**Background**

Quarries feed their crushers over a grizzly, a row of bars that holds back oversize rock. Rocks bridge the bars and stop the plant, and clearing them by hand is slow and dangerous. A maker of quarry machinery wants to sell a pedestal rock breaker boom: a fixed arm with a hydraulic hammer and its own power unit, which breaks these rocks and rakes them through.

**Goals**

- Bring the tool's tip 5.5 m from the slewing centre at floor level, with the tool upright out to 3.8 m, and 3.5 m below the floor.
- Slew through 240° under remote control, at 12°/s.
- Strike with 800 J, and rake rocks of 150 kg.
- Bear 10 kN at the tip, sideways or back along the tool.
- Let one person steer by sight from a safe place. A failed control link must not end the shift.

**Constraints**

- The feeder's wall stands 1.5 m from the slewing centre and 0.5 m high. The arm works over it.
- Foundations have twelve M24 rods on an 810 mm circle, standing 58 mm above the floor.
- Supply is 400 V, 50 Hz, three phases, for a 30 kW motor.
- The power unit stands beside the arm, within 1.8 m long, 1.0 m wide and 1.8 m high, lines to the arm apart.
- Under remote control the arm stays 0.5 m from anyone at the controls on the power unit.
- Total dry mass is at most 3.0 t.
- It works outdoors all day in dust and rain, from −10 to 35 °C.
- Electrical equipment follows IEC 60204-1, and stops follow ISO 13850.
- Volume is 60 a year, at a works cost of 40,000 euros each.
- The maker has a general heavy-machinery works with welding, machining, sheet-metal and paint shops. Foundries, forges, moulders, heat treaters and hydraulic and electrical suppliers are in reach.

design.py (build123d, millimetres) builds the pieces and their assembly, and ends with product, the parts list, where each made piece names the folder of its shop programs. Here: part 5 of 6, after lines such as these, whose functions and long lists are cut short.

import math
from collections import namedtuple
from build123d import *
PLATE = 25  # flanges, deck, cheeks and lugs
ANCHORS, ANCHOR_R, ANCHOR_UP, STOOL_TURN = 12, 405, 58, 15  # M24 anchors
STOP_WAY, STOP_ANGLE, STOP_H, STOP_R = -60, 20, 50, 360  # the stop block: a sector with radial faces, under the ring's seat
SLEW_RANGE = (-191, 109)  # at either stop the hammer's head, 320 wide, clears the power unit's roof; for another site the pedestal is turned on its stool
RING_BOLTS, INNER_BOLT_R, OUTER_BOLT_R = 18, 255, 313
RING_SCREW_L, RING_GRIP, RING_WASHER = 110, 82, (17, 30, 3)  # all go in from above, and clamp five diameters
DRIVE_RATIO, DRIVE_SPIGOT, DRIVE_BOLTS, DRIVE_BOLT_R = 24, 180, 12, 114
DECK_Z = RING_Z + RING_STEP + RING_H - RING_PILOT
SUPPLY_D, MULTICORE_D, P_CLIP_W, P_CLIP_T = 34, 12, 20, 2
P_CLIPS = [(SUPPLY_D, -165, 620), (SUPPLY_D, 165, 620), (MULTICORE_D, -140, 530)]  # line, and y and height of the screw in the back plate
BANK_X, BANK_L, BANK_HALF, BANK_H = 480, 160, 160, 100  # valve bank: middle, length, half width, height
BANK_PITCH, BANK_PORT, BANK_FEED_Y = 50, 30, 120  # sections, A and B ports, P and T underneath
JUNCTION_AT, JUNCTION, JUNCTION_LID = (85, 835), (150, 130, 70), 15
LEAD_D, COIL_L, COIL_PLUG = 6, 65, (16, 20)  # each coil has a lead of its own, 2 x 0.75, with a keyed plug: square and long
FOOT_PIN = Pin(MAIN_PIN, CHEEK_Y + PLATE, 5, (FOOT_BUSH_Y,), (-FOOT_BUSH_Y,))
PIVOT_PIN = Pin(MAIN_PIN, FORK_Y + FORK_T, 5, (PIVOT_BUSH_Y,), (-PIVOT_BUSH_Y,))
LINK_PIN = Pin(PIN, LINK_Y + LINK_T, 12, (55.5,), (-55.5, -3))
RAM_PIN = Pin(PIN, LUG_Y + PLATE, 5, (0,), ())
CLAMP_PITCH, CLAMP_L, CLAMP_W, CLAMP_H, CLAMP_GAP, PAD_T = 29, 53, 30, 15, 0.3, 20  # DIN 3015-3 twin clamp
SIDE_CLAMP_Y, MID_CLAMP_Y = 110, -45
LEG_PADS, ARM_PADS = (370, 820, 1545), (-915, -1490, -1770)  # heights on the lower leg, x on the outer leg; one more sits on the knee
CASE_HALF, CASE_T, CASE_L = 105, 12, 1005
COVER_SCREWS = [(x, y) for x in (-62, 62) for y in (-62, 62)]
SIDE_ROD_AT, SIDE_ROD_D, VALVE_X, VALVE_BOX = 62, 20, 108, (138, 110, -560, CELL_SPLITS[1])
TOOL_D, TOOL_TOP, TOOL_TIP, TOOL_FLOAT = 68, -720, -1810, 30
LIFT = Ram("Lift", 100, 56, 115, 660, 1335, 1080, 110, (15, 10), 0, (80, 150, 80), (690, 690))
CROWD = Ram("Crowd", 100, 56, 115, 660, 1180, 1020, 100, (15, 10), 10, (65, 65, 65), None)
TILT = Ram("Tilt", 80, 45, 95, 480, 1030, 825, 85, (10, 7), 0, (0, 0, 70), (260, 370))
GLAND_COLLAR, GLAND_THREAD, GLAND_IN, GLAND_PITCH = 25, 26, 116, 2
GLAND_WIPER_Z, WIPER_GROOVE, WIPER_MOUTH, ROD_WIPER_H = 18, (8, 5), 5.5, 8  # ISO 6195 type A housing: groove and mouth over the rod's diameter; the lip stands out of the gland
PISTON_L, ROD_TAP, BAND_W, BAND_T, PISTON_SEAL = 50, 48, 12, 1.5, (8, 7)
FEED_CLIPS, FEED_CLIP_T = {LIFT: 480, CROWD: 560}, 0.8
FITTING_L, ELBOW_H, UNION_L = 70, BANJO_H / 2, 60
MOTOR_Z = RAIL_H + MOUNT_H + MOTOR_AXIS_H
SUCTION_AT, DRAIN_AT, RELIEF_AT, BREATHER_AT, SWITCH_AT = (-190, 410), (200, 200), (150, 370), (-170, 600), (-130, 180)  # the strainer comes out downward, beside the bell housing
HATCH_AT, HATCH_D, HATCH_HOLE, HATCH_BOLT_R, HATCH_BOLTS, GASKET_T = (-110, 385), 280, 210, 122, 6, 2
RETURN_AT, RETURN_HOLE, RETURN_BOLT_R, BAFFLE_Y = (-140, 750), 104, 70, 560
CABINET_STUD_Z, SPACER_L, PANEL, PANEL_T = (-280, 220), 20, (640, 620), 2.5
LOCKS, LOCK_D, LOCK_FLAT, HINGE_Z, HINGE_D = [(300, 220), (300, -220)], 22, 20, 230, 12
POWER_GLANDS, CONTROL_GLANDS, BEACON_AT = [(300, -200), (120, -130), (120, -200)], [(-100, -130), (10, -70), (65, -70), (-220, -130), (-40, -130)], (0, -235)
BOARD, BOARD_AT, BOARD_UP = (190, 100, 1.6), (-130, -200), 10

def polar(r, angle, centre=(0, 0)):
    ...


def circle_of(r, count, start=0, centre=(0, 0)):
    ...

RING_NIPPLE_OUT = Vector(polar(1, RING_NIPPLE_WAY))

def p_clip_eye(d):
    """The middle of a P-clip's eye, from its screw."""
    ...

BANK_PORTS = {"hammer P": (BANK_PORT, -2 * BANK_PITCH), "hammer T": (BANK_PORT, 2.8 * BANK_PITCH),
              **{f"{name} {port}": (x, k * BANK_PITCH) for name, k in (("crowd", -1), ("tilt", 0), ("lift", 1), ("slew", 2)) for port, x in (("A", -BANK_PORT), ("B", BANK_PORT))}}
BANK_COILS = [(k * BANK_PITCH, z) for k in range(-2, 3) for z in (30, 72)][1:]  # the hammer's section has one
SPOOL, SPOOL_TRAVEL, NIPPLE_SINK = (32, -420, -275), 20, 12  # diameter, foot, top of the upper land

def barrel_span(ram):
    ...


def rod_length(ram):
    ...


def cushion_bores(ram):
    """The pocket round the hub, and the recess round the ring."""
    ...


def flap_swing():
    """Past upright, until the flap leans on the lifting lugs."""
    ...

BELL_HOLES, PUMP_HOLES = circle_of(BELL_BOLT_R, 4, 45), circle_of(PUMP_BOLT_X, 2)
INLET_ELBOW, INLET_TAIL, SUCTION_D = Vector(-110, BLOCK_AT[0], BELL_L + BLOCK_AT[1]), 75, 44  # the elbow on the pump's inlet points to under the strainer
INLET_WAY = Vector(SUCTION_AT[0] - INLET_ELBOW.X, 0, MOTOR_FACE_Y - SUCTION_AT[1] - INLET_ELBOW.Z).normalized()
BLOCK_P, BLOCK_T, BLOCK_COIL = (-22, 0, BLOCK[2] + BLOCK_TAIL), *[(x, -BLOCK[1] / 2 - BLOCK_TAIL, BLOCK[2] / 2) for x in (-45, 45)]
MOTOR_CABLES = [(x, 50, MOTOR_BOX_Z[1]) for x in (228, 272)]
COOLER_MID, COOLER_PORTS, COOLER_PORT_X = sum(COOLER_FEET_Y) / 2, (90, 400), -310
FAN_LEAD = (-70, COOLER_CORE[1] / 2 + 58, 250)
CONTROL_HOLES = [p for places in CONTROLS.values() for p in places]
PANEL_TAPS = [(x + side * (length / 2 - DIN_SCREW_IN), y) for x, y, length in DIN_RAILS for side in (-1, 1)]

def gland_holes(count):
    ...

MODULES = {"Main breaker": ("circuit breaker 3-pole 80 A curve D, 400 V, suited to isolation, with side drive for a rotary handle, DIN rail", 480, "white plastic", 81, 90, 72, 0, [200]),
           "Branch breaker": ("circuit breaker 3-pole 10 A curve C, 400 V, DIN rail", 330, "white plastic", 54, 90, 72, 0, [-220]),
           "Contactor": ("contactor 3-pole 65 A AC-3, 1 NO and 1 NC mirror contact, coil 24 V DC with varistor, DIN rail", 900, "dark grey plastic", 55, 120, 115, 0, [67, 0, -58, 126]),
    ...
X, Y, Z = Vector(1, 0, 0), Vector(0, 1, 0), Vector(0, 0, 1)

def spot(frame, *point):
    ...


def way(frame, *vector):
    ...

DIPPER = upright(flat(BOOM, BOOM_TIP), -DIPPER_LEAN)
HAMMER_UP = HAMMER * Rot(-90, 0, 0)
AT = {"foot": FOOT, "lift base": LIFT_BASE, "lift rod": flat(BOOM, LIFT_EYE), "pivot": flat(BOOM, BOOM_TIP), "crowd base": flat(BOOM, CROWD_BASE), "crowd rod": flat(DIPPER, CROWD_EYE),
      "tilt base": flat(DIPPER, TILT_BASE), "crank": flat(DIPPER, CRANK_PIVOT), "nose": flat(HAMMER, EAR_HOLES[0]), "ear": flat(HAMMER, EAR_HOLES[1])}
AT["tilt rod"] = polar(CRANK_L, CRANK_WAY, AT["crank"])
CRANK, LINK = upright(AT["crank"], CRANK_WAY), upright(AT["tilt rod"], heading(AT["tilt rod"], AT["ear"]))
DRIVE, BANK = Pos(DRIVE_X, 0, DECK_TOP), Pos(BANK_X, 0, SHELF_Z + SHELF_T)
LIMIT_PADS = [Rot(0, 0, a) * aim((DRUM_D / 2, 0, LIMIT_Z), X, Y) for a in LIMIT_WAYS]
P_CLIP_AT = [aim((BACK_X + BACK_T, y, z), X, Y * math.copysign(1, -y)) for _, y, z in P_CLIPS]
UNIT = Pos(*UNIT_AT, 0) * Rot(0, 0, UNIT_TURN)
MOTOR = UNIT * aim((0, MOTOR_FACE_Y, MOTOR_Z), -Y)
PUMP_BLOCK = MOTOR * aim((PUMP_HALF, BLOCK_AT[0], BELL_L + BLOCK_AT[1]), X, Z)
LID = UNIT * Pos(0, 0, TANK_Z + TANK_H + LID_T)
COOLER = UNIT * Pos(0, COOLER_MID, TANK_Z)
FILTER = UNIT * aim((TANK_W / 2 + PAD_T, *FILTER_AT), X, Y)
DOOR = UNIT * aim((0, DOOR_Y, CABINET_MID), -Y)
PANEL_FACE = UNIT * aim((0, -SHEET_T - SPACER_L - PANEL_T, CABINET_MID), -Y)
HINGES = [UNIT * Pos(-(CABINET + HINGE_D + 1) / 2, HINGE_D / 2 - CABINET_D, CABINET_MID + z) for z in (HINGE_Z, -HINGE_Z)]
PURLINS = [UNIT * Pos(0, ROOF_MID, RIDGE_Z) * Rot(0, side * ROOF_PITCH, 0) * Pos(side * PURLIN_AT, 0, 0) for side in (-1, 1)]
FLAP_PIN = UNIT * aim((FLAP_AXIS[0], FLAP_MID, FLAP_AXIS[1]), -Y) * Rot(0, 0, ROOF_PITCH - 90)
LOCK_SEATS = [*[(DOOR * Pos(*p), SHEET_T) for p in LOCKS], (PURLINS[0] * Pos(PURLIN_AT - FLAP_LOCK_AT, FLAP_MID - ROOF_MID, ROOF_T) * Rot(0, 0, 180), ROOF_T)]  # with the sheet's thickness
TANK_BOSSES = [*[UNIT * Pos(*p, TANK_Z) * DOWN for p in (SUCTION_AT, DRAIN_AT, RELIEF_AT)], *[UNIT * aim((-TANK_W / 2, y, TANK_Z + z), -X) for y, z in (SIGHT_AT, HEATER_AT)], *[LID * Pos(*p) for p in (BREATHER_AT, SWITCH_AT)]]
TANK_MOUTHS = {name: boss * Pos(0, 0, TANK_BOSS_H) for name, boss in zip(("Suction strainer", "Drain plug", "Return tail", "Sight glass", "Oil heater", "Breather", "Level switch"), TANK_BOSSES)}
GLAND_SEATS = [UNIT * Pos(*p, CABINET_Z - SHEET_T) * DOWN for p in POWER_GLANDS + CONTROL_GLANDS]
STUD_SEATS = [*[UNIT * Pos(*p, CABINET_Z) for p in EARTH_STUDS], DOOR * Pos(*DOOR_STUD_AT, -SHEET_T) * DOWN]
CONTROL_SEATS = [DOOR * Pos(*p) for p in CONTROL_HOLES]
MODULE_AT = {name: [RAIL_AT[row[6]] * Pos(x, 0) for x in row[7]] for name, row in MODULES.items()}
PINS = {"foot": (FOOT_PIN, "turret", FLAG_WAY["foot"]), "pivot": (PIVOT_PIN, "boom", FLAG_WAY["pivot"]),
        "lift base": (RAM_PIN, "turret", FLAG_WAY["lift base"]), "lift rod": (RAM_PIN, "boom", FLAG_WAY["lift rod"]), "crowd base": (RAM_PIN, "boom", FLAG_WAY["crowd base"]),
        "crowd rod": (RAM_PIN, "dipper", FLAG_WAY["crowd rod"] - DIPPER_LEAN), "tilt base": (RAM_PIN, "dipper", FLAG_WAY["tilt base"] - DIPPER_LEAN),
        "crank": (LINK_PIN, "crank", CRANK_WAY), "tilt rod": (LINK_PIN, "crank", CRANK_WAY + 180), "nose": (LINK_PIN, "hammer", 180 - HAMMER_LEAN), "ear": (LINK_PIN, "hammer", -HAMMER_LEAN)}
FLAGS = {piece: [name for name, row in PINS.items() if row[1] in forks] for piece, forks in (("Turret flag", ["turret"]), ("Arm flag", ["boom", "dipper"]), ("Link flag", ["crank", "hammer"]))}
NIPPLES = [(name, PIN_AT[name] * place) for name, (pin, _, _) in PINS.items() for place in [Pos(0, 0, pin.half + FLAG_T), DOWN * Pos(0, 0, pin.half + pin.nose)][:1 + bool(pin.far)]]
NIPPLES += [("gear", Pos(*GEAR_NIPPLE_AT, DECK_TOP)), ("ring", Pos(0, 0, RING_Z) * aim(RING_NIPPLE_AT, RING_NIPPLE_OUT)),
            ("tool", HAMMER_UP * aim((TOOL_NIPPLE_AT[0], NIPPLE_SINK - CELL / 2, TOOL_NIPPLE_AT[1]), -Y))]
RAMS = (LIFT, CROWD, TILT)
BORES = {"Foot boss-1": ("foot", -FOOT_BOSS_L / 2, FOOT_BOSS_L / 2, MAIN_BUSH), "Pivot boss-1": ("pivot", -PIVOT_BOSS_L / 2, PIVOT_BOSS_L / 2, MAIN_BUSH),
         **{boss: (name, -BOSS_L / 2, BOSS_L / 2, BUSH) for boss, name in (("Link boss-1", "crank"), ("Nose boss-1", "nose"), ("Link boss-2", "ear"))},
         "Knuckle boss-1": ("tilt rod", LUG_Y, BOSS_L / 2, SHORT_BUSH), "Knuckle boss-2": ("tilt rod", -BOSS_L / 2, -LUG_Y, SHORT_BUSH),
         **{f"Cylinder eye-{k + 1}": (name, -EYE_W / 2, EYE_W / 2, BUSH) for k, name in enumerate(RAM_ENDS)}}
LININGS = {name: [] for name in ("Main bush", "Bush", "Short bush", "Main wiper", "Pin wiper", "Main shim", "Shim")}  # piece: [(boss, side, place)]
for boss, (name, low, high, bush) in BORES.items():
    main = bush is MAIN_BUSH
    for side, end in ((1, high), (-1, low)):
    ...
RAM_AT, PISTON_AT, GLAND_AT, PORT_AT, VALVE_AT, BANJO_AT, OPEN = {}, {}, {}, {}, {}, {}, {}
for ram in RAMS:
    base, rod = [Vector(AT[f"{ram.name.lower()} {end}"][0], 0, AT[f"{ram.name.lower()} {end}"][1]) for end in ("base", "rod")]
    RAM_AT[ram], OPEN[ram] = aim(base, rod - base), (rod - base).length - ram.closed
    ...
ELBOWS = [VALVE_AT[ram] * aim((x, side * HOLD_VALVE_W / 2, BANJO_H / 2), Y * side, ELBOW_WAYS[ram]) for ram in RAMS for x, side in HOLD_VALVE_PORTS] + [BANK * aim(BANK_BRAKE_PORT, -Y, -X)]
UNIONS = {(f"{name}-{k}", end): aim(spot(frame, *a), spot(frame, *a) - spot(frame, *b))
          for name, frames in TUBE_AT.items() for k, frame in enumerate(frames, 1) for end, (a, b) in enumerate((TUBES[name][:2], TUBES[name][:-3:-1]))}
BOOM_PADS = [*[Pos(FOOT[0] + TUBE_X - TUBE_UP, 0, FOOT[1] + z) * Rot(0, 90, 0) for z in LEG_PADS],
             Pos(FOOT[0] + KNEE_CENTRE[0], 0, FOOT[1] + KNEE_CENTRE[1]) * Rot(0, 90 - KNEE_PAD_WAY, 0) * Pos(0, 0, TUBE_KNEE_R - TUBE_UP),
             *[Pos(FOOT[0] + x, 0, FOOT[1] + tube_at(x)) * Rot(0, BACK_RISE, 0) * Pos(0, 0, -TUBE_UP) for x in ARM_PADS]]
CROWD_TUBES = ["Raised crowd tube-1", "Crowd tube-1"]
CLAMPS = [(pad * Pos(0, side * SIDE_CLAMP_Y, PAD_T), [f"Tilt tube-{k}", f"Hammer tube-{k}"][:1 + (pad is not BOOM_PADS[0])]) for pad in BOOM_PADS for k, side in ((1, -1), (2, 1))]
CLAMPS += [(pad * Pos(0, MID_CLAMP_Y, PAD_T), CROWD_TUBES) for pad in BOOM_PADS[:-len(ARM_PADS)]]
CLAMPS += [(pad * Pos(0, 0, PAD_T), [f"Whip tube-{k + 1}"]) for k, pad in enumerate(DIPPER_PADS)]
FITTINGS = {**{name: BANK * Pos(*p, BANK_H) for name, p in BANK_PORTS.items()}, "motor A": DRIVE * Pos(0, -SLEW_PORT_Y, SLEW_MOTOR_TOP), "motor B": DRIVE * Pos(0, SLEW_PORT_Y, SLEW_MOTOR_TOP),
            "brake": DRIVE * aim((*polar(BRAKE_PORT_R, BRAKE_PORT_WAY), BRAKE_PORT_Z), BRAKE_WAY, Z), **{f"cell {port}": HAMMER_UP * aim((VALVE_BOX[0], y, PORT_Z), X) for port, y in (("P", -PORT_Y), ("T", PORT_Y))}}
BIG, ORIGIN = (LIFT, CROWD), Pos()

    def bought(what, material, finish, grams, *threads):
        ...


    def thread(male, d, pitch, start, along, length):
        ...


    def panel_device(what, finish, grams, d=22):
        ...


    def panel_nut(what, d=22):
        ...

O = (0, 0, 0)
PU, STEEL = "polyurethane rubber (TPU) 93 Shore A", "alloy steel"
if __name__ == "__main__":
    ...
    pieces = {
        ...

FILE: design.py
        "Red lamp": panel_device("signal lamp 22 mm, LED, 24 V, red", "#a02028 plastic", 20), "Green lamp": panel_device("signal lamp 22 mm, LED, 24 V, green", "#1c4a3c plastic", 20),
        "Reset button": panel_device("illuminated push button 22 mm, red, 1 NO, LED 24 V", "#a02028 plastic", 50),
        "Selector": panel_device("selector switch 22 mm, cable or radio, 2 NO and 2 NC with positive opening, 24 V 6 A", "black plastic", 70), "Stop legend": bought("emergency stop legend disc 60 mm", "PVC", "yellow plastic", 4),
        "Emergency stop": panel_device("emergency stop mushroom button 22 mm, latching, two NC contacts", "red plastic", 60),
        "Main handle": panel_device("rotary handle for the main breaker, 22 mm mounting, 8 mm square shaft, takes a padlock in the off position, IP65", "black plastic", 120),
        "Start button": panel_device("push button 22 mm, green, 1 NO", "green plastic", 45),
        "Stop button": panel_device("push button 22 mm, red, 1 NC", "red plastic", 45), "Beacon": panel_device("LED warning beacon 24 V 2 W on a stalk, 22 mm mounting", "grey plastic", 140),
        "Antenna": panel_device("stub antenna 433 MHz, 22 mm panel mounting, IP65", "black plastic", 60),
        "Pendant socket": panel_device("12-pole keyed panel socket for the cable pendant, 24 V, IP67, with a cap that bridges the stop circuit", "black plastic", 55),
        "Power gland": panel_device("cable gland M32 for 22 mm cable", "black plastic", 35, 32), "Control gland": panel_device("cable gland M22 for 12 mm cable", "black plastic", 15),
        "Twin gland": panel_device("cable gland M22, IP68, insert for two 6 mm cables", "black plastic", 15), "Triple gland": panel_device("cable gland M22, IP68, insert for three 6 mm cables", "black plastic", 15),
        "Gland nut": panel_nut("gland nut M32 x 1.5", 32), "Panel nut": panel_nut("panel nut M22 x 1.5"),
        "Spacer": bought("hexagon spacer M8 x 20, male and female", "steel", "zinc steel", 22, thread(True, 8, 1.25, O, -Z, 18), thread(False, 8, 1.25, (0, 0, SPACER_L), -Z, 14)),
        **{name: bought("top-hat rail 35 x 7.5, EN 60715", "steel", "zinc steel", grams) for name, grams in (("DIN rail", 180), ("Short DIN rail", 75))},
        **{name: bought(row[0], "PA6", row[2], row[1]) for name, row in MODULES.items()},
    }
    for ram in (LIFT, TILT):
        pieces |= {f"Piston seal {ram.bore}": bought(f"double-acting piston seal for {ram.bore} bore, polyurethane", PU, "orange plastic", 18),
                   f"Guide ring {ram.bore}": {**bought(f"split guide band for {ram.bore} bore, {BAND_W} x {BAND_T}", "PTFE", "black plastic", 15), "flexible": True},
                   f"Gland O-ring {ram.bore}": {"bought": f"ORING {ram.bore - 9}x5", "material": "rubber NBR"}, f"Rod O-ring {ram.bore}": {"bought": f"ORING {ram.rod - 5}x3", "material": "rubber NBR"},
                   f"Rod seal {ram.bore}": bought(f"hydraulic rod seal {ram.rod} x {ram.rod + ram.seal[0]} x {ram.seal[1]}, polyurethane u-cup, 400 bar", PU, "blue", 14),
                   f"Rod wiper {ram.bore}": bought(f"rod wiper {ram.rod} x {ram.rod + WIPER_GROOVE[0]} x {ROD_WIPER_H}, polyurethane, ISO 6195 type A", PU, "grey plastic", 4),
                   f"Back-up ring {ram.bore}": {**bought(f"scarf-cut PTFE back-up ring for a {ram.bore} bore and 5 mm cord, 400 bar", "PTFE", "white plastic", 4), "flexible": True},
                   f"Snap ring {ram.bore}": {**bought(f"flat-wire snap ring without lugs, for a {cushion_bores(ram)[1]} bore", "spring steel", "blackened steel", 7), "flexible": True}}
        pieces[f"Gland {ram.bore}"]["threads"] = [thread(True, ram.bore + 5, GLAND_PITCH, (0, 0, -4), -Z, GLAND_THREAD - 4)]
    for ram in RAMS:
        pieces[f"{ram.name} barrel"]["threads"] = [thread(False, ram.bore + 5, GLAND_PITCH, (0, 0, barrel_span(ram)[1]), -Z, GLAND_THREAD + 2)]

    # ============================================================ order of assembly and joins
    joins = []

    def n(piece, first, last=None):
        return [f"{piece}-{k}" for k in range(first, (last or first) + 1)]

    def listed(names):
        return [names] if isinstance(names, str) else list(names)

    def join(kind, these, those):
        joins.extend([a, b, kind] for a in listed(these) for b in listed(those))

    def put(names, source=None, travel=150, **more):
        return {"put": listed(names), **({"from": list(source), "travel": travel} if source else {}), **more}

    def weld(names, onto, source, travel=150):  # MAG fillet and butt welds
        join("weld", names, onto)
        return put(names, source, travel)

    def fit(kind, names, onto, source, travel=80):
        join(kind, names, onto)
        return put(names, source, travel)

    def group(name, steps, source=None, travel=150, **more):
        return [{"group": name, "steps": steps}, put("@" + name, source, travel, **more)]

    def inside(*lists):
        return [name for steps in lists for step in steps for name in (inside(step["steps"]) if "group" in step else step["put"]) if name[0] != "@"]

    def lined(*bosses):
        """Bushes pressed in, then dust seals, then the shims stuck on with grease."""
        steps = []
        for piece, rows in LININGS.items():
            for k, (boss, side, _) in enumerate(rows):
                if boss in bosses:
                    inner = side * (BORES[boss][1] + BORES[boss][2]) < 0  # a knuckle's mouth that faces the rod eye
                    if inner and piece == "Short bush":
                        inner, side = False, -side
                    name, source = f"{piece}-{k + 1}", Y * -side
                    steps.append(put(name, source, 10) if "him" in piece else put(name, path=[list(source * 20), list(way(LINK, -120, 0, 0) * 120)]) if inner else put(name, source, 90))
                    if "him" not in piece:
                        join("press", name, boss)
        return steps

    def pinned(name):
        """A pin with its flag welded on goes in from the near side; a bolt locks it and nipples feed it."""
        k, kind = list(PINS).index(name) + 1, PINS[name][0]
        piece = {FOOT_PIN: "Foot pin", PIVOT_PIN: "Pivot pin", RAM_PIN: "Cylinder pin", LINK_PIN: "Link pin"}[kind]
        pin = f"{piece}-{[other for other, row in PINS.items() if row[0] is kind].index(name) + 1}"
        nipples = [f"Grease nipple-{i + 1}" for i, (at, _) in enumerate(NIPPLES) if at == name]
        flag = next(f"{piece}-{names.index(name) + 1}" for piece, names in FLAGS.items() if name in names)
        return [*group(f"{name} pin", [put(pin), weld(flag, pin, -Y, 30), *[put(nipple, side, 25) for nipple, side in zip(nipples, (-Y, Y))]], -Y, 2 * kind.half + 60), put(f"Bolt M12x30-{k}", -Y, 45),
                *([fit("snap", flag.replace("Link flag", "Circlip"), pin, Y, 35)] if kind is LINK_PIN else [])]

    def screwed(name, place, travel=40):
        return put(name, way(place, 0, 0, 1), travel)

    def sidled(names, rise, aside):
        """Brought in from the side, then straight onto its seat."""
        return put(names, path=[[0, 0, rise], list(aside)])

    def fitting(*names):
        return [screwed(f"Hose fitting-{list(FITTINGS).index(name) + 1}", FITTINGS[name]) for name in names]

    def elbow(k):
        return [screwed(f"Hose elbow-{k + 1}", ELBOWS[k]), screwed(f"Hollow bolt-{2 * len(RAMS) + k + 1}", ELBOWS[k], 60)]

    def cylinder(ram):
        """Steps for the barrel with all that stays on it, and for the rod with its piston."""
        k, m, out = RAMS.index(ram) + 1, 2 if ram is CROWD else 1, way(RAM_AT[ram], 0, 0, 1)
        own, sized = lambda piece: f"{ram.name} {piece}-1", lambda piece: f"{piece} {ram.bore}-{m}"
        eyes, ports, o_rings = n("Cylinder eye", 2 * k - 1, 2 * k), n("Port", 2 * k - 1, 2 * k), n(f"Gland O-ring {ram.bore}", 2 * m - 1, 2 * m)
        cushions = [[put(f"Cushion ring {ram.bore}-{i}", source, travel), put(f"Snap ring {ram.bore}-{i}", in_place="opened")] for i, source, travel in ((2 * m - 1, out, ram.head), (2 * m, -out, 30))]
        barrel = [put(own("barrel")), *([weld("Barrel collar-1", own("barrel"), out, 200)] if ram.collar else []), weld(own("cap"), own("barrel"), -out), weld(eyes[0], own("cap"), -out),
                  *[weld(port, own(piece), way(place, 0, 0, 1), 30) for port, piece, place in zip(ports, ("cap", "barrel"), PORT_AT[ram])], *lined(eyes[0]),
                  *cushions[0]]  # down the welded barrel, on a long mandrel
        rod = [put(own("rod")), weld(eyes[1], own("rod"), out), *lined(eyes[1])]
        join("press", [sized("Rod seal"), *o_rings], sized("Gland"))  # squeezed in their grooves
        join("press", sized("Rod O-ring"), own("rod"))
        seals = [sized("Rod seal"), sized("Rod wiper"), n(f"Back-up ring {ram.bore}", 4 * m - 3, 4 * m), o_rings]
        gland = group(f"{ram.name} gland", [put(sized("Gland")), *[put(seal, in_place="opened") for seal in seals], *cushions[1]], -out, rod_length(ram) + 50)
        piston = [put(sized("Rod O-ring"), in_place="opened"),
                  *group(f"{ram.name} piston", [put(sized("Piston")), put(sized("Piston seal"), in_place="opened"), put(n(f"Guide ring {ram.bore}", 2 * m - 1, 2 * m), in_place="opened")], -out, 40),
                  put(f"Piston washer-{k}", -out, 40), put(f"Screw M20x100-{k}", -out, 140)]
        valve, banjo, tube = f"Holding valve-{k}", f"Banjo-{k}", own("feed tube")
        ends = (way(PORT_AT[ram][0], 0, 0, 1) + way(PORT_AT[ram][1], 0, 0, 1)).normalized()
        line = [*group(f"{ram.name} line", [put(tube), fit("crimp", valve, tube, -way(VALVE_AT[ram], 1, 0, 0), 40), fit("crimp", banjo, tube, -way(BANJO_AT[ram], 1, 0, 0), 40)], ends, 150),
                *[screwed(f"Hollow bolt-{2 * k - 1 + i}", PORT_AT[ram][i], 60) for i in (0, 1)], *elbow(2 * k - 2), *elbow(2 * k - 1)]
        if ram in FEED_CLIPS:
            join("clamp", f"Feed clip-{k}", [own("barrel"), tube])
            line.append(put(f"Feed clip-{k}", in_place="opened"))
        bodies[f"{ram.name.lower()} barrel"], bodies[f"{ram.name.lower()} rod"] = inside(barrel, gland, line), inside(rod, piston)
        return [*barrel, *group(f"{ram.name} rod", [*rod, *gland, *piston], out, ram.head), *line]

    bodies = {"frame": []}
    stool = [put("Foot ring-1"), weld("Stool drum-1", "Foot ring-1", Z), weld("Stool flange-1", "Stool drum-1", Z),
             *[weld(f"Gusset-{k + 1}", ["Foot ring-1", "Stool drum-1", "Stool flange-1"], Vector(polar(1, STOOL_TURN + 360 * (k + 0.5) / ANCHORS))) for k in range(ANCHORS)]]
    pedestal = [put("Base flange-1"), weld("Pedestal drum-1", "Base flange-1", Z), weld("Ring seat-1", "Pedestal drum-1", Z), weld("Slew stop-1", ["Pedestal drum-1", "Ring seat-1"], Vector(polar(1, STOP_WAY)))]
    for k, pad in enumerate(LIMIT_PADS, 1):
        pedestal += [weld(f"Limit pad-{k}", "Pedestal drum-1", way(pad, 0, 0, 1)), screwed(f"Limit switch-{k}", pad), screwed(n("Screw M4x16", 2 * k - 1, 2 * k), pad)]
    SIDES = ((1, -Y), (2, Y))  # the near and the far copy, and the side that each comes from
    turret = [put("Deck-1"), weld("Skirt-1", "Deck-1", -Z), weld("Skirt end-1", "Deck-1", -Z), weld("Slew dog-1", ["Deck-1", "Skirt-1"], -Z), weld("Front plate-1", "Deck-1", Z),
              *[weld(f"Lift foot lug-{k}", ["Deck-1", "Front plate-1"], -X) for k, _ in SIDES], *[weld(f"Cheek-{k}", ["Deck-1", "Front plate-1"], side) for k, side in SIDES],
              *[weld(f"Cheek boss-{k}", f"Cheek-{k}", side) for k, side in SIDES], *[weld(f"Cheek rib-{k}", [f"Cheek-{k}", "Deck-1"], side) for k, side in SIDES],
              weld("Back plate-1", ["Deck-1", *n("Cheek", 1, 2)], X), weld("Shelf-1", "Back plate-1", X), weld(n("Shelf gusset", 1, 2), ["Shelf-1", "Back plate-1"], X, 350)]
    GEAR_NIPPLE, RING_NIPPLE, TOOL_NIPPLE = n("Grease nipple", len(NIPPLES) - 2, len(NIPPLES))
    turret_gear = [sidled("Washer M16-1", 5, X * 350), put(n("Washer M16", 2, RING_BOLTS), Z, 700), sidled(f"Screw M16x110-{RING_BOLTS + 1}", RING_SCREW_L + 5, X * 350),
                   put(n("Screw M16x110", RING_BOLTS + 2, 2 * RING_BOLTS), Z, 820), put([*n("Screw plug", 1, 2), GEAR_NIPPLE], Z, 30),
                   put(["Slew gearbox-1", "Slew brake-1", "Slew motor-1", *n("Slew motor screw", 1, 4), "Slew motor shaft-1", "Slew pinion-1"], Z, 850), put(n("Screw M16x180", 1, DRIVE_BOLTS), Z, 750),
                   put([f"Control gland-{len(CONTROL_GLANDS) + 1}", *n("Triple gland", 1, 3)], Y, 25),
                   put("Valve bank-1", Z, 200), put(n("Bolt M10x25", 1, 4), path=[[0, 0, 30]]), put([*n("Hose clip", 1, 2), "Cable clip-1"], X, 60), put(n("Bolt M8x16", HATCH_BOLTS + 1, HATCH_BOLTS + len(P_CLIPS)), X, 40),
                   put("Junction gasket-1", -Y), put("Junction box-1", -Y), put(n("Screw M6x25", 1, 4), -Y, 100), *fitting(*BANK_PORTS, "motor A", "motor B", "brake"), *elbow(len(ELBOWS) - 1)]
    across_it = way(DIPPER, 1, 0, 0)
    FLANGES = ["Boom back-1", "Boom belly-1"]
    boom = [put("Boom knee web-2"), weld("Boom leg web-2", "Boom knee web-2", -Z), weld("Boom outer web-2", "Boom knee web-2", -X),
            *[weld(flange, ["Boom leg web-2", "Boom knee web-2", "Boom outer web-2"], -Y, 260) for flange in FLANGES],
            weld("Leg diaphragm-1", ["Boom leg web-2", *FLANGES], -Y, 260), weld("Arm diaphragm-1", ["Boom outer web-2", *FLANGES], -Y, 260), weld("Fork diaphragm-1", ["Boom outer web-2", *FLANGES], -Y, 260),
            weld("Boom leg web-1", ["Leg diaphragm-1", *FLANGES], -Y), weld("Boom outer web-1", ["Arm diaphragm-1", *FLANGES], -Y),  # to the diaphragms from the open knee
            weld("Boom knee web-1", ["Boom leg web-1", "Boom outer web-1", *FLANGES], -Y), weld("Foot boss-1", [*n("Boom leg web", 1, 2), *FLANGES], -Z),
            *[weld(f"Foot doubler-{k}", [f"Boom leg web-{k}", "Foot boss-1"], side) for k, side in SIDES],
            weld("Boom end plate-1", [*n("Boom outer web", 1, 2), *FLANGES], -Y, 260), *[weld(f"Fork packer-{k}", [f"Boom outer web-{k}", "Boom end plate-1", *FLANGES], side) for k, side in SIDES],
            *[weld(f"Boom fork-{k}", [f"Fork packer-{k}", "Boom end plate-1", *FLANGES], side) for k, side in SIDES], weld("Fork pad-1", n("Boom fork", 1, 2), Z), weld("Lamp lug-1", "Boom knee web-1", -Y),
            *[weld(f"Lift lug-{k}", "Boom belly-1", side) for k, side in SIDES], weld(n("Crowd lug", 1, 2), "Boom back-1", Z),
            weld("Lifting eye-1", "Boom back-1", Vector(1, 0, 0.5)), *[weld(f"Boom pad-{k + 1}", "Boom back-1", way(pad, 0, 0, 1)) for k, pad in enumerate(BOOM_PADS[:-1])], *lined("Foot boss-1")]
    join("weld", "Fork diaphragm-1", "Boom outer web-1")  # through the box's open end
    FLANGES = ["Dipper inner flange-1", "Dipper outer flange-1"]
    dipper = [put("Dipper web-2"), weld(FLANGES[1], "Dipper web-2", -across_it), weld("Dipper diaphragm-1", ["Dipper web-2", FLANGES[1]], -Y, 200), weld("Dipper web-1", ["Dipper diaphragm-1", FLANGES[1]], -Y),
              weld(FLANGES[0], [*n("Dipper web", 1, 2), "Dipper diaphragm-1"], -Y, 200),
              *[weld(name, n("Dipper web", 1, 2), -Y, 220) for name in ("Pivot boss-1", "Link boss-1")], weld("Nose boss-1", [*n("Dipper web", 1, 2), *FLANGES], -Y, 220),
              *[weld(f"Nose plate-{k}", [f"Dipper web-{k}", *FLANGES, "Nose boss-1", "Link boss-1"], side) for k, side in SIDES],
              *[weld(f"Dipper doubler-{k}", [f"Dipper web-{k}", "Pivot boss-1"], side) for k, side in SIDES], *[weld(f"Tail plate-{k}", FLANGES, side) for k, side in SIDES],
              *[weld(f"Dipper pad-{k}", f"Dipper web-{k}", side) for k, side in SIDES], *lined("Pivot boss-1", "Link boss-1", "Nose boss-1")]
    link = [put("Link web-1"), *[weld(f"Link plate-{k}", "Link web-1", side) for k, side in SIDES], weld("Link boss-2", n("Link plate", 1, 2), way(LINK, 1, 0, 0)),
            *[weld(f"Knuckle boss-{k}", f"Link plate-{k}", way(LINK, -1, 0, 0)) for k, _ in SIDES], *lined("Link boss-2", "Knuckle boss-1", "Knuckle boss-2")]

    def piping(lines, clamps):
        """Lower clamp halves, tubes with their unions, upper halves, bolts."""
        steps = [screwed(f"Clamp half-{2 * k + 1}", CLAMPS[k][0], 60) for k in clamps]
        for tube, source in lines:
            first = list(UNIONS).index((tube, 0)) + 1
            steps += group(f"{tube} line", [put(tube), *[fit("crimp", f"Tube union-{first + end}", tube, way(UNIONS[tube, end], 0, 0, 1), 30) for end in (0, 1)]], source, 300)
        for k in clamps:
            join("clamp", f"Clamp half-{2 * k + 2}", CLAMPS[k][1])
            steps += [screwed(f"Clamp half-{2 * k + 2}", CLAMPS[k][0], 40), screwed(f"Bolt M8x40-{k + 1}", CLAMPS[k][0], 60)]
        return steps

    boom_piping = piping([(tube, way(BOOM_PADS[len(LEG_PADS)], 0, 0, 1)) for tube in (*CROWD_TUBES[::-1], *n("Hammer tube", 1, 2), *n("Tilt tube", 1, 2))], range(len(CLAMPS) - 2))
    dipper_piping = piping([(f"Whip tube-{k}", side) for k, side in SIDES], range(len(CLAMPS) - 2, len(CLAMPS)))
    up, back, WALLS = way(HAMMER_UP, 0, 0, 1), way(HAMMER_UP, 1, 0, 0), ["Case front-1", "Case back-1", *n("Case side", 1, 2)]
    POWER_CELL = ["Back head-1", "Gas valve-1", "Hammer cylinder-1", "Main valve-1", "Valve cap-1", "Seal retainer-1", *n("Lower packing", 1, 2), *n("Upper packing", 1, 2), "Hammer piston-1", "Front head-1",
                  "Shank bush-1", "Front bush-1", "Tool retainer-1", "Spring pin-1", *n("Side rod", 1, 4), "Moil point-1"]
    join("press", ["Shank bush-1", "Front bush-1", "Spring pin-1"], "Front head-1")
    join("press", n("Lower packing", 1, 2), "Hammer cylinder-1")
    join("press", n("Upper packing", 1, 2), "Seal retainer-1")
    bracket = [put("Bracket plate-1"), weld(n("Ear", 1, 2), "Bracket plate-1", up), *[weld(n("Ear rib", 2 * k - 1, 2 * k), [f"Ear-{k}", "Bracket plate-1"], side) for k, side in SIDES]]
    hammer = [put("Case side-2"), weld(WALLS[:2], "Case side-2", -Y, 250), weld("Case side-1", WALLS[:2], -Y), weld("Case flange-1", WALLS, up), weld("Case sole-1", WALLS, -up), weld(n("Claw", 1, 2), "Case back-1", back),
              put("Bottom buffer-1", up, CASE_L + 50), *[put(pad, up, CASE_L + 50) for pad in (*n("Side wear pad", 1, 2), "Front wear pad-1", "Back wear pad-1")], put(POWER_CELL, up, 50 - TOOL_TIP), put("Top buffer-1", up, 80),
              *group("bracket", bracket, up, 60), put(n("Bolt M20x70", 1, 8), up, 100), put(n("Nut M20", 13, 20), -up, 40), *fitting("cell P", "cell T"), put(TOOL_NIPPLE, -Y, 50),
              put("Case cover-1", back, 30), put(n("Bolt M8x16", HATCH_BOLTS + len(P_CLIPS) + 1, HATCH_BOLTS + len(P_CLIPS) + len(COVER_SCREWS)), back, 30)]

    right, rear, POSTS = way(UNIT, 1, 0, 0), way(UNIT, 0, 1, 0), ["Front post-1", "Front post-2", "Rear post-1", "Rear post-2"]
    tank = [put("Tank shell-1"), weld([*n("Tank end", 1, 2), "Baffle-1"], "Tank shell-1", Z, 480), weld("Tank lid-1", ["Tank shell-1", *n("Tank end", 1, 2)], Z),
            *[weld(f"Tank boss-{k + 1}", "Tank shell-1" if k < len(TANK_BOSSES) - 2 else "Tank lid-1", way(place, 0, 0, 1), 30) for k, place in enumerate(TANK_BOSSES)], weld("Filter pad-1", "Tank shell-1", right)]
    frame = [put(n("End rail", 1, 2)), weld(n("Side rail", 1, 2), n("End rail", 1, 2), Z), weld(n("Beam", 1, 2), n("Side rail", 1, 2), Z), weld(POSTS[:2], "End rail-1", Z), weld(POSTS[2:], "End rail-2", Z),
             *[weld(f"Side rail-{3 + k}", POSTS[k::2], right * side) for k, side in enumerate((-1, 1))], weld(n("Beam", 3, 4), n("Side rail", 3, 4), Z), *group("tank", tank, Z, 650),
             weld("End rail-3", POSTS[:2], Z), weld("End rail-4", POSTS[2:], Z), weld(n("Side rail", 5, 6), n("End rail", 3, 4), Z), *[weld(f"Gable-{k}", f"End rail-{k + 2}", Z) for k in (1, 2)],
             *[weld(f"Purlin-{k + 1}", n("Gable", 1, 2), way(place, 0, 0, 1), 40) for k, place in enumerate(PURLINS)], weld("Keeper-1", "Purlin-1", way(PURLINS[0], 0, 0, -1), 30),
             *[fit("crimp", n("Rivet nut", 2 * k + 1, 2 * k + 2), POSTS[k], -rear, 30) for k in (0, 1)]]
    join("weld", "Tank shell-1", n("Side rail", 3, 4))
    pump_set = [put(["Pump motor-1", "Pump motor rotor-1"]), fit("press", "Coupling-1", "Pump motor rotor-1", -rear, 150), put("Bell housing-1", -rear, 220), put(n("Bolt M16x60", 1, 4), -rear, 80),
                *[put(f"Nut M16-{k + 1}", path=[list(rear * 28), list(way(MOTOR, *p, 0) * 80)]) for k, p in enumerate(BELL_HOLES)], put(["Gear pump-1", "Gear pump shaft-1"], -rear, 80), put(n("Bolt M12x30", 12, 13), -rear, 50)]
    into_tank = [screwed(f"{name}-1", place, travel) for (name, place), travel in zip(TANK_MOUTHS.items(), (190, 30, 120, 30, 400, 120, 260))]
    hydraulics = [put(n("Motor mount", 1, 4), Z, 60), *group("pump set", pump_set, path=[[0, 0, 5], list(right * 700)]), *into_tank,
                  *[sidled(n(name, k, k + 1), rise, right * side) for name, rise in (("Thick washer", 3), ("Bolt M12x45", 48)) for k, side in ((1, -400), (3, 400))],
                  put("Pump valve block-1", right, 400), put(n("Screw M10x100", 1, 4), right, 400),
                  put("Oil cooler-1", path=[[0, 0, 5], list(right * 750)]), *[sidled(n("Bolt M12x25", k, k + 1), 28, right * side) for k, side in ((1, -400), (3, 400))],
                  put("Hatch gasket-1", Z, 30), put("Hatch-1", Z, 30), put("Return filter-1", Z, 600), put([*n("Bolt M8x16", 1, HATCH_BOLTS), *n("Bolt M8x20", 1, 4)], Z, 30), put("Pressure filter-1", right), put(n("Bolt M8x20", 5, 6), right, 40)]
    CONTROL_NAMES = [*n("Red lamp", 1, 2), "Reset button-1", "Green lamp-1", "Selector-1", "Emergency stop-1", "Start button-1", "Stop button-1"]
    door = [put("Door-1"), weld(n("Hinge door half", 1, 2), "Door-1", -right, 40), *[weld(name, "Door-1", rear, 40) for name in (*n("Door bar", 1, 4), "Earth stud-3")], fit("glue", "Door seal-1", n("Door bar", 1, 4), rear, 40),
            put("Stop legend-1", -rear, 20), put(CONTROL_NAMES, -rear, 80), put(n("Panel nut", 1, 8), rear, 70),
            put(n("Lock barrel", 1, 2), -rear, 60), put(n("Lock nut", 1, 2), rear, 60), put(n("Lock cam", 1, 2), rear, 60)]
    cabinet = [put("Cabinet shell-1"), weld("Cabinet rim-1", "Cabinet shell-1", -rear), weld("Cabinet top-1", ["Cabinet shell-1", "Cabinet rim-1"], Z), weld("Cabinet floor-1", ["Cabinet shell-1", "Cabinet rim-1"], -Z),
               weld(n("Hinge pin half", 1, 2), "Cabinet shell-1", -right, 40), weld(n("Earth stud", 1, 2), "Cabinet floor-1", Z, 30),
               put([*n("Power gland", 1, 3), *n("Control gland", 1, 5), "Twin gland-1"], -Z, 60), put([*n("Gland nut", 1, 3), *n("Panel nut", 10, 14), "Panel nut-17"], Z, 60)]
    RAILS = [*n("DIN rail", 1, 2), "Short DIN rail-1"]
    panel = [put("Mounting plate-1"), fit("press", [*n("Standoff", 1, 6), *n("Clinch nut", 1, len(PANEL_TAPS))], "Mounting plate-1", rear, 20), put(RAILS, -rear, 20), put(n("Screw M4x6", 1, len(PANEL_TAPS)), -rear, 30),
             *[fit("snap", n(name, 1, len(row[7])), RAILS[row[6]], -rear, 30) for name, row in MODULES.items()], put("Valve driver board-1", -rear, 30), put(n("Screw M3x6", 1, 6), -rear, 30)]
    skyward = way(PURLINS[0], 0, 0, 1)
    roof = [put("Roof-1"), put("Roof flap-1", skyward, 30), put(["Roof hinge leaf-1", "Flap hinge leaf-1"], skyward, 30)]
    join("weld", "Roof hinge leaf-1", "Roof-1")
    join("weld", "Flap hinge leaf-1", "Roof flap-1")
    unit = [*frame, *hydraulics, *group("cabinet", cabinet, -rear, 400), put(n("Spacer", 1, 4), -rear, 320), *group("panel", panel, -rear, 320), put(n("Bolt M8x12", 5, 8), -rear, 320),
            put("Panel nut-18", path=[list(right * -45), list(rear * -300)]), put("Main handle-1", right, 140),  # the nut is held behind the wall while the handle goes in
            put(["Antenna-1", "Pendant socket-1"], -Z, 60), put(n("Panel nut", 15, 16), path=[[0, 0, 50], list(rear * -280)]), put("Beacon-1", Z, 70), put("Panel nut-9", path=[[0, 0, -70], list(rear * -150)]), *group("door", door, path=[[0, 0, 22], list(right * -16), list(rear * -150)]),
            *group("roof", roof, Z, 400), put("Bolt M8x12-1", skyward, 30), put(n("Bolt M8x12", 2, 4), way(PURLINS[1], 0, 0, 1), 30),
            put("Lock barrel-3", skyward, 60), *[put(name, path=[list(skyward * -45), list(rear * 298), [0, 0, -400], list(right * -400)]) for name in ("Lock nut-3", "Lock cam-3")]]

    ring = ["Slewing ring inner-1", "Slewing ring outer-1", "Slewing ring balls-1", *n("Slewing ring seal", 1, 2)]
    pin = {name: pinned(name) for name in PINS}
    order = [put(n("Anchor", 1, ANCHORS)), *group("stool", stool, Z), put(n("Washer M24", 1, ANCHORS), Z, 50), put(n("Nut M24", 1, ANCHORS), Z, 50),
             *group("pedestal", pedestal, Z), put(n("Bolt M20x80", 1, ANCHORS), Z, 150), *[sidled(f"Nut M20-{k + 1}", -31, Vector(out)) for k, out in enumerate(circle_of(150, ANCHORS, STOOL_TURN))],
             put(ring, Z), put(n("Screw M16x110", 1, RING_BOLTS), Z), put(RING_NIPPLE, RING_NIPPLE_OUT, 15), *group("turret", turret, Z, 250), *turret_gear,
             *group("boom", boom + boom_piping, Z, 400), *pin["foot"], *group("lift cylinder", cylinder(LIFT), -X, 500), *pin["lift base"], *pin["lift rod"],
             *group("dipper", dipper, -X, 400), *pin["pivot"], *group("crowd cylinder", cylinder(CROWD), way(RAM_AT[CROWD], 1, 0, 0), 300), *pin["crowd base"], *pin["crowd rod"],
             *group("hammer", hammer, -X, 400), *pin["nose"], *group("link", link, -X, 200), *pin["ear"], *group("tilt cylinder", cylinder(TILT), way(RAM_AT[TILT], 1, 0, 0), 250), *pin["tilt base"],
             *[put(f"Side link-{k}", side, 60) for k, side in SIDES], *pin["crank"], *pin["tilt rod"], *dipper_piping, *group("power unit", unit, Z, 300)]

    def held(body):
        return inside(*[pin[name] for name, row in PINS.items() if row[1] == body])

    MOVING = {"slew pinion": ["Slew pinion-1"], "slew motor": ["Slew motor shaft-1"], "hammer piston": ["Hammer piston-1"], "spool": ["Main valve-1"], "tool": ["Moil point-1"],
              "pump shaft": ["Pump motor rotor-1", "Coupling-1", "Gear pump shaft-1"], "upper lock": ["Lock cam-1"], "lower lock": ["Lock cam-2"], "flap lock": ["Lock cam-3"]}
    for body, names in {"turret": [*inside(turret, turret_gear), *ring[1:], RING_NIPPLE], "boom": inside(boom, boom_piping), "dipper": inside(dipper, dipper_piping),
                        "hammer": inside(hammer), "crank": n("Side link", 1, 2), "link": inside(link), "door": inside(door),
                        "flap": ["Roof flap-1", "Flap hinge leaf-1", "Lock barrel-3", "Lock nut-3"]}.items():
        bodies[body] = [name for name in names if [name] not in MOVING.values()] + held(body)
    bodies |= MOVING

    # ============================================================ joints
    def point(name):
        return [AT[name][0], 0, AT[name][1]]

    def hinge(name, on, moves, at, axis=Y, **more):
        return {"name": name, "type": "hinge", "on": on, "moves": moves, "at": list(at), "axis": list(axis), **more}

    def slide(name, on, moves, frame, travel, **more):
        return {"name": name, "type": "slide", "on": on, "moves": moves, "at": list(frame.position), "axis": list(way(frame, 0, 0, 1)), "range": travel, **more}

    # Boom, dipper and tilt swing as far as their cylinders go, piston against cap or gland: -83 to +6, -25 to +75 and -98 to +43 degrees.
    joints = [hinge("slew", "frame", "turret", (0, 0, DECK_Z), Z, range=list(SLEW_RANGE)), hinge("boom", "turret", "boom", point("foot")),
              hinge("dipper", "boom", "dipper", point("pivot")), hinge("tilt", "dipper", "hammer", point("nose")),
              hinge("slew pinion", "turret", "slew pinion", DRIVE.position, Z), hinge("slew motor", "turret", "slew motor", DRIVE.position, Z),
              hinge("crank", "dipper", "crank", point("crank")), hinge("knuckle", "crank", "link", point("tilt rod")),
              slide("blow", "hammer", "hammer piston", HAMMER_UP, [0, 70]), slide("tool float", "hammer", "tool", HAMMER_UP, [0, TOOL_FLOAT], holds_by="load"),
              slide("valve", "hammer", "spool", HAMMER_UP * Pos(VALVE_X, 0), [0, SPOOL_TRAVEL], holds_by="load"), hinge("pump", "frame", "pump shaft", MOTOR.position, rear),
              hinge("door", "frame", "door", HINGES[0].position, -Z, range=[0, 130], after={"upper lock": 90, "lower lock": 90}, holds_by="hand"),
              *[hinge(name, "door", name, spot(DOOR, *p, 0), -rear, range=[0, 90], holds_by=[f"Lock cam-{k + 1}", "Cabinet rim-1"]) for k, (name, p) in enumerate(zip(("upper lock", "lower lock"), LOCKS))],
              hinge("flap", "frame", "flap", FLAP_PIN.position, rear, range=[0, flap_swing()], after={"flap lock": 90}, holds_by="hand"),
              hinge("flap lock", "flap", "flap lock", LOCK_SEATS[2][0].position, skyward, range=[0, 90], holds_by=["Lock cam-3", "Keeper-1"])]
    loops = [{"between": ["link", "hammer"], "at": point("ear"), "axis": list(Y)}]
    for ram in RAMS:
        name = ram.name.lower()
        joints += [hinge(f"{name} base", PINS[f"{name} base"][1], f"{name} barrel", point(f"{name} base")), slide(f"{name} stroke", f"{name} barrel", f"{name} rod", RAM_AT[ram], [-OPEN[ram], ram.stroke - OPEN[ram]])]
        loops.append({"between": [f"{name} rod", PINS[f"{name} rod"][1]], "at": point(f"{name} rod"), "axis": list(Y)})

    # ============================================================ hoses and cables
    def hose(d, *stations, finish="black rubber"):
        """Stations are (body, point) or (body, point, direction); between them the hose runs smoothly."""
        points = [Vector(s[1]) for s in stations]
        legs = [(b - a) / (b - a).length ** 2 for a, b in zip(points, points[1:])]
        ways = [Vector(s[2]) if len(s) > 2 else legs[k - 1] + legs[k] for k, s in enumerate(stations)]
        return {"d": d, "finish": finish, "through": [[s[0], list(p), list(w.normalized())] for s, p, w in zip(stations, points, ways)]}

    def leaves(body, place, at=(0, 0, FITTING_L), along=(0, 0, 1)):
        return body, spot(place, *at), way(place, *along)

    def enters(*end):
        body, p, w = leaves(*end)
        return body, p, -w

    def via(body, *points, frame=ORIGIN):
        return [(body, spot(frame, *p)) for p in points]

    def bends(d, body, frame, *points):
        """Stations round the corners of a run of straights, at three and a half diameters' radius."""
        points, stations = [spot(frame, *p) for p in points], []
        for a, b, c in zip(points, points[1:], points[2:]):
            came, goes = (b - a).normalized(), (c - b).normalized()
            reach = 3.5 * d * math.tan(math.radians(came.get_angle(goes)) / 2)
            stations += [(body, b - came * reach, came), (body, b + goes * reach, goes)]
        return stations

    def seen(frame, station):
        """A station's place in a frame's coordinates."""
        return tuple(spot(frame.inverse(), *station[1]))

    def through(body, seat, start, end, at=(0, 0)):
        """The straight run through a gland."""
        return [(body, spot(seat, *at, z), way(seat, 0, 0, end - start)) for z in (start, end)]

    def clipped(k):
        """The straight run up through a P-clip on the back plate."""
        eye = spot(P_CLIP_AT[k], *p_clip_eye(P_CLIPS[k][0]))
        return [("turret", eye + Z * z, Z) for z in (-P_CLIP_W, P_CLIP_W)]

    # Each hose across a joint of the arm keeps slack at both ends of the stroke, also when pressure shortens it.
    ELBOW_END, UNION_END = ((FITTING_L, 0, ELBOW_H), (1, 0, 0)), (0, 0, UNION_L)
    cables = []
    for k, side in enumerate((-1, 1)):
        port, line = "AB"[k], "PT"[k]
        y = side * (SIDE_CLAMP_Y + CLAMP_PITCH / 2)
        hammer_tube, tilt_tube, whip_tube, crowd_tube = *[f"{name} tube-{k + 1}" for name in ("Hammer", "Tilt", "Whip")], CROWD_TUBES[k]
        cables += [
            hose(24, leaves("turret", FITTINGS[f"hammer {line}"]), *via("turret", (590, y, 1380), (725, y, 1640), (565, y, 1815)), *via("boom", (400, y, 1650)), enters("boom", UNIONS[hammer_tube, 0], UNION_END)),
            hose(24, leaves("boom", UNIONS[hammer_tube, 1], UNION_END), *via("dipper", (-2375, side * 145, 3425), (-2280, side * 150, 3250), (-2060, side * 135, 3110), (-2075, side * 115, 2965)),
                 enters("dipper", UNIONS[whip_tube, 0], UNION_END)),
            hose(24, leaves("dipper", UNIONS[whip_tube, 1], UNION_END), *via("dipper", *(((-2225, -130, 2450), (-2205, -165, 2035)), ((-2180, 110, 2400), (-2045, 40, 1925)))[k]),
                 *via("hammer", ((-2150, -150, 1590), (-2150, 30, 1600))[k]), enters("hammer", FITTINGS[f"cell {line}"])),
            hose(20, leaves("turret", FITTINGS[f"tilt {port}"]), *via("turret", (590 + 30 * k, side * 15, 1380), (485 + 25 * k, side * 85, 1565)), *via("boom", (370, side * 95, 1420)), enters("boom", UNIONS[tilt_tube, 0], UNION_END)),
            hose(20, leaves("boom", UNIONS[tilt_tube, 1], UNION_END), *via("dipper", (-2250, side * 100, 3590), (-2305, side * 105, 3460), (-2280, side * 110, 3300), (-2285, side * 110, 3150), (-2400, side * 110, 3075), (-2520, side * 85, 3115)),
                 enters("tilt barrel", ELBOWS[5 - k], *ELBOW_END)),
            hose(20, leaves("turret", FITTINGS[f"crowd {port}"]), *via("turret", *(((595, -60, 1405), (490, -70, 1535)), ((625, -44, 1400), (505, -35, 1565)))[k]), *via("boom", ((365, -70, 1415), (385, -30, 1440))[k]),
                 enters("boom", UNIONS[crowd_tube, 0], UNION_END)),
            hose(20, leaves("boom", UNIONS[crowd_tube, 1], UNION_END), *via("boom", *(((-165, -15, 3220), (-280, 60, 3235), (-430, 120, 3255)), ((-275, 15, 3175), (-525, 135, 3205)))[k]), enters("crowd barrel", ELBOWS[3 - k], *ELBOW_END)),
            hose(20, leaves("turret", FITTINGS[f"slew {port}"]), *via("turret", *(((375, 80, 1265), (255, 50, 1190), (165, -10, 1090)), ((420, 70, 1335), (280, 60, 1285), (170, 35, 1130)))[k]), enters("turret", FITTINGS[f"motor {port}"])),
            hose(20, leaves("turret", FITTINGS[f"lift {port}"]), *via("turret", *(((325, 40, 1275), (240, 55, 1210), (215, 118, 940)), ((420, 35, 1410), (300, 15, 1320), (240, 20, 1150), (195, 75, 1000), (140, 105, 875)))[k]),
                 *via("turret", (110 - 50 * k, 112, 770 + 35 * k), (-190, 85, 725 + 55 * k)), enters("lift barrel", ELBOWS[k], *ELBOW_END))]
    # Supply, return and multicore lie on the floor in loops of 2.5 m and more, which wind round the pedestal as the turret slews.
    BANK_TAILS = [("turret", BANK, (-BANK_PORT, y, -FITTING_L), (0, 0, -1)) for y in (-BANK_FEED_Y, BANK_FEED_Y)]
    STRAINER_END, INLET_END = leaves("frame", TANK_MOUTHS["Suction strainer"], (0, 0, 114)), enters("frame", MOTOR, INLET_ELBOW + INLET_WAY * INLET_TAIL, INLET_WAY)
    cables += [
        hose(16, leaves("turret", ELBOWS[6], *ELBOW_END), *via("turret", (310, -215, 960), (195, -250, 730), (85, -290, 600), (22, -250, 567)), enters("turret", FITTINGS["brake"])),
        hose(SUCTION_D, STRAINER_END, *bends(SUCTION_D, "frame", UNIT, seen(UNIT, STRAINER_END), (*SUCTION_AT, MOTOR_Z + INLET_ELBOW.Y), seen(UNIT, INLET_END)), INLET_END),
        hose(30, leaves("frame", PUMP_BLOCK, BLOCK_T, (0, -1, 0)), enters("frame", TANK_MOUTHS["Return tail"], (0, 0, 59))),
        hose(SUPPLY_D, leaves("frame", PUMP_BLOCK, BLOCK_P), *via("frame", (335, 300, 335), (385, 470, 560), (390, 600, 845), frame=UNIT), enters("frame", FILTER, (-100, -55, 50), (-1, 0, 0))),
        hose(SUPPLY_D, leaves("frame", FILTER, (100, -55, 50), (1, 0, 0)), *via("frame", (400, 1095, 820), (335, 1080, 595), (0, 1050, 560), (-400, 1020, 400), (-650, 1050, 80), frame=UNIT),
             *via("frame", (950, -350, 26), (800, -120, 18), (760, 200, 18), (860, 470, 18), (1080, 460, 18), (1150, 220, 24), (1060, 10, 75), (900, -110, 210), (740, -135, 355)),
             *via("turret", (585, -135, 440), (415, -135, 490)), *clipped(0), *via("turret", (400, -127, 765)), enters(*BANK_TAILS[0])),
        hose(SUPPLY_D, leaves("frame", COOLER, (COOLER_PORT_X, 0, COOLER_PORTS[0]), (-1, 0, 0)),
             *via("frame", (1315, -620, 680), (1295, -480, 430), (1395, -315, 130), (1570, -80, 26), (1540, 150, 18), (1330, 130, 18), (1200, -100, 18), (1010, -220, 24), (830, -100, 62), (700, 60, 105)),
             *via("turret", (555, 150, 205), (440, 165, 335), (395, 162, 470)), *clipped(1), *via("turret", (400, 127, 765)), enters(*BANK_TAILS[1])),
        hose(SUPPLY_D, leaves("frame", COOLER, (COOLER_PORT_X, 0, COOLER_PORTS[1]), (-1, 0, 0)), *via("frame", (-450, 900, 1115), frame=UNIT), enters("frame", LID * Pos(*RETURN_AT), (-110, 0, 36), (-1, 0, 0)))]

    def terminal(name, k=0, side=1, x=0, z=35):
        """The screw terminals on a module's upper or lower face."""
        return "frame", MODULE_AT[name][k], (x, side * MODULES[name][4] / 2, z), (0, side, 0)

    def wire(d, start, end, *points, finish="grey rubber"):
        return hose(d, leaves(*start), *via("frame", *points, frame=PANEL_FACE), enters(*end), finish=finish)

    def lane(d, start, end, y, z):
        """A wire between two terminals (module, copy, face, x), laid level at a height y and z above the mounting plate."""
        a, b = leaves(*terminal(*start, z)), enters(*terminal(*end, z))
        p, q = seen(PANEL_FACE, a), seen(PANEL_FACE, b)
        return hose(d, a, *bends(d, "frame", PANEL_FACE, p, (p[0], y, z), (q[0], y, z), q), b, finish="grey rubber")

    def gland(k, inward):
        return through("frame", GLAND_SEATS[k], *((45, -25) if inward else (-25, 45)))

    def plug(x, y):
        return "frame", PANEL_FACE * Pos(*BOARD_AT, BOARD_UP - PANEL_T), (x, y, BOARD[2]), (0, 0, 1)

    def door_lead(k, control, d, end, y):
        """From a device in the door to the hinge side, through a slack loop, and along the mounting plate to its terminal."""
        (u, v), x, last = CONTROL_HOLES[control], -255 - 7 * k, enters(*terminal(*end))
        deep, q = -98 - u / 8, seen(PANEL_FACE, last)
        return hose(d, leaves("door", CONTROL_SEATS[control], (0, 0, -48), (0, 0, -1)), *bends(d, "door", DOOR, (u, v, 0), (u, v, deep), (x, v, deep), (x, -40, deep)), ("door", spot(DOOR, x, -40, deep), -Z),
                    leaves("frame", PANEL_FACE, (x, -115, 115), (0, 0, -1)), ("frame", spot(PANEL_FACE, x, -40, q[2]), Z), *bends(d, "frame", PANEL_FACE, (x, -40, q[2]), (x, y, q[2]), (q[0], y, q[2]), q), last, finish="blue rubber")

    def coil_leads(seat, corners, coils):
        """Three leads run side by side from their gland, and part in front of their coils."""
        run, leads = bends(2 * LEAD_D, "turret", ORIGIN, seat.position, *corners), []
        for at, coil in zip(gland_holes(len(coils)), coils):
            aside, stations = spot(seat, *at) - seat.position, []
            for (_, p, came), (_, q, goes) in zip(run[::2], run[1::2]):
                turned = aside.rotate(Axis(O, came.cross(goes)), came.get_angle(goes))
                stations, aside = [*stations, ("turret", p + aside, came), ("turret", q + turned, goes)], turned
            leads.append(hose(LEAD_D, *through("turret", seat, JUNCTION_END, 20, at), *stations, enters("turret", BANK, (-BANK_L / 2 - COIL_L - COIL_PLUG[1], *BANK_COILS[coil]), (-1, 0, 0))))
        return leads

    # Rails and what they feed:
    #   400 V 3-phase, 80 A, from the site: mains cable 4 x 16 -> main breaker -> main contactor -> line and delta contactors. The motor takes 57 A, 33 A in each winding.
    #   Line contactor -> overload relay -> first motor cable 4 x 10 -> U1, V1, W1. Delta contactor -> second motor cable -> W2, U2, V2, which the star contactor bridges to start.
    #   400 V from the main breaker through the branch breaker (10 A) and the terminal row's fuses: power supply; fan contactor -> cooler fan (0.6 A); heater contactor -> oil heater (2.5 A).
    #   Earth: the mains cable's core -> stud in the cabinet -> earth terminals -> a core in each 400 V cable; the door has a strap and a stud of its own.
    #   24 V 20 A from the power supply: safety relay, controller, radio receiver, pendant, lamps, beacon, level switch and limit switches. The controller drives no contactor.
    #   Stop circuit, two channels, wired past the controller: door mushroom, pendant socket and the receiver's stop relay, in series, hold the safety relay.
    #   On "cable" two contacts of the selector bridge the receiver's stop relay, a third cuts the supply of its command outputs and the fourth tells the controller: the pendant runs without the radio.
    #   The safety relay closes only on the reset button, through the mirror contacts of all four contactors in series: a welded contactor prevents the reset. The button is lit while the relay is open.
    #   Its first contact feeds the main contactor's coil, its second the start circuit and its third the valve driver board: a stop opens two contactors in series before every winding, and all spools centre.
    #   Start circuit: overload relay's trip contact -> stop button -> controller's permit contact (oil level and temperature good; to start, levers centred) -> start button, with the line contactor's seal-in contact across it.
    #   It feeds the line contactor's coil and the star-delta timer. After any stop, trip or loss of power line, star and delta are all open, and only the start button starts the motor again, in star.
    #   Timer -> interlock -> star and delta coils: each is fed through the NC contact that the other opens, and the interlock's rocker lets only one of them close.
    #   The controller reads the safety relay, the overload relay and the delta contactor, and commands the valves only with the motor running in delta.
    #   Fan contactor's coil: from the start circuit through the level switch's 45 C thermostat. Heater contactor's coil: through its float contact and its 15 C thermostat.
    #   Valve driver board, fuse 10 A: ten high-side outputs of 1.2 A, each with its own fuse and a shunt by which the controller regulates and watches the current.
    #   Nine go by the terminal row, the multicore 19 x 0.75, the junction box and a lead each to the coils for slew, boom, dipper, tilt (two each) and hammer; the tenth loads the pump's second section.
    #   Each limit switch holds one half of the limit relay, whose contact lies in the lead of the slew coil that drives toward it: the dog, or a broken lead, ends that direction and leaves the other.
    #   Radio and pendant each give four axes and the hammer's button. The hand-held units are left out.
    #   Hammer and slew run on the first section alone, 50 l/min, and the second idles to tank: 9.6 kW of heat at most, for the 12 kW cooler.
    #   Brakes are hydraulic: the slew brake opens on the bank's shuttle line; holding valves lock the cylinders. There are no encoders.
    DELTA, STAR, LINE, MAIN = [("Contactor", k) for k in range(4)]
    BREAKER, BRANCH, INTERLOCK, OVERLOAD, TIMER, SAFETY, SUPPLY, CONTROLLER, RECEIVER, TERMINALS, FAN, HEATER, LIMITS = [(name, 0) for name in MODULES if name != "Contactor"]
    MAINS_GLAND, MOTOR_GLANDS, MULTICORE_GLAND, UNIT_GLANDS = 0, (1, 2), 3, (4, 5, 6, 7)
    JUNCTION_END = 4 - PLATE - GASKET_T - JUNCTION[2]
    UNIT_LEADS = [  # terminal, way to the gland, way from it, and end: fan, heater, level switch, unloading valve
        ((*FAN, -1, 0, 30), (), ((5, -10, 450), (-30, 150, 480), (-60, 450, 590), (-205, 1000, 600), (-205, 1175, 660), (-190, 1170, 860)), (COOLER, FAN_LEAD, (-1, 0, 0))),
        ((*HEATER, -1, 0, 30), (), ((50, -10, 425), (-100, 110, 430), (-330, 400, 560), (-450, 600, 680), (-455, 685, 755)), (TANK_MOUTHS["Oil heater"], (0, 0, 54))),
        ((*TERMINALS, -1, -18), [(-205, -150, 95)], ((-220, -65, 445), (-235, 110, 490), (-340, 180, 580), (-365, 180, 800), (-365, 180, 1080), (-320, 180, 1145), (-245, 180, 1175), (-190, 180, 1240)),
         (TANK_MOUTHS["Level switch"], (0, 0, 49))),
        ((*TERMINALS, -1, 30), [(-90, -150, 112)], ((-35, -65, 400), (60, 80, 465)), (PUMP_BLOCK, BLOCK_COIL, (0, -1, 0)))]
    DOOR_LEADS = [  # device, diameter, terminal and height of the run to it: start, stop, emergency stop, reset, green lamp, selector, red lamps
        (6, 4, (*LINE, -1, -20, 41), 100), (7, 4, (*OVERLOAD, -1, -22, 48), 110), (5, 5, (*TERMINALS, 1, -40, 33), 40), (2, 5, (*SAFETY, -1, 5, 56), 115),
        (3, 4, (*TERMINALS, 1, -25, 33), 48), (4, 6, (*RECEIVER, 1, -55, 33), 70), (0, 4, (*TERMINALS, 1, 5, 25), 54), (1, 4, (*TERMINALS, 1, 15, 25), 61)]
    cables += [  # 400 V
        hose(22, leaves("frame", UNIT, (365, -75, 0)), *gland(MAINS_GLAND, True), *bends(22, "frame", PANEL_FACE, (300, -320, 176), (300, -200, 176), (295, 35, 45), (200, 102, 35), (200, 145, 35)), enters(*terminal(*BREAKER, -1))),
        lane(12, (*BREAKER, 1, -5), (*MAIN, 1, -18), 294, 30), lane(12, (*MAIN, -1, 20), (*DELTA, -1, -8), 86, 35), lane(12, (*DELTA, -1, -12), (*LINE, -1, 12), 86, 55),
        lane(10, (*LINE, 1, 10), (*OVERLOAD, 1, -5), 288, 30), lane(10, (*DELTA, 1, 5), (*STAR, 1, -5), 288, 25), lane(6, (*STAR, -1, -22), (*STAR, -1, 22), 107, 35),
        hose(22, leaves(*terminal(*OVERLOAD, -1, 0, 55)), *via("frame", (-85, 20, 100), (60, -160, 125), frame=PANEL_FACE), *gland(MOTOR_GLANDS[0], False),
             *via("frame", (140, -45, 420), (200, 200, 435), (228, 500, 380), frame=UNIT), enters("frame", MOTOR, MOTOR_CABLES[0])),
        hose(22, leaves(*terminal(*DELTA, 1, 10, 55)), *bends(22, "frame", PANEL_FACE, (77, 250, 55), (77, 328, 55), (85, 328, 212), (95, 100, 212)), *gland(MOTOR_GLANDS[1], False),
             *via("frame", (175, -110, 415), (250, 190, 420), (272, 500, 380), frame=UNIT), enters("frame", MOTOR, MOTOR_CABLES[1])),
        lane(8, (*BREAKER, 1, 25), (*BRANCH, 1, 0), 305, 12), wire(8, terminal(*BRANCH, -1, -10, 15), terminal(*TERMINALS, 1, -55, 15)), lane(6, (*TERMINALS, 1, 63), (*SUPPLY, 1, -15), 85, 16),
        lane(6, (*TERMINALS, -1, 32), (*FAN, 1, -8), -104, 9), lane(6, (*TERMINALS, -1, 48), (*HEATER, 1, -8), -88, 9),
        *[hose(6, *stations, finish="#9bbf30 rubber") for stations in (
            (leaves("frame", GLAND_SEATS[MAINS_GLAND], (0, 0, -12), (0, 0, -1)), *via("frame", (255, -275, 130), frame=PANEL_FACE), enters("frame", STUD_SEATS[0], (0, 0, 16))),
            (leaves("frame", STUD_SEATS[0], (-6, 0, 8), (-1, 0, 0)), *via("frame", (120, -300, 78), (0, -170, 125), (-90, -110, 95), frame=PANEL_FACE), enters(*terminal(*TERMINALS, -1, 52))),
            (leaves("frame", STUD_SEATS[1], (0, 0, 16)), *via("frame", (-290, -200, 110), frame=PANEL_FACE), enters("door", STUD_SEATS[2], (0, 0, 16))))]]
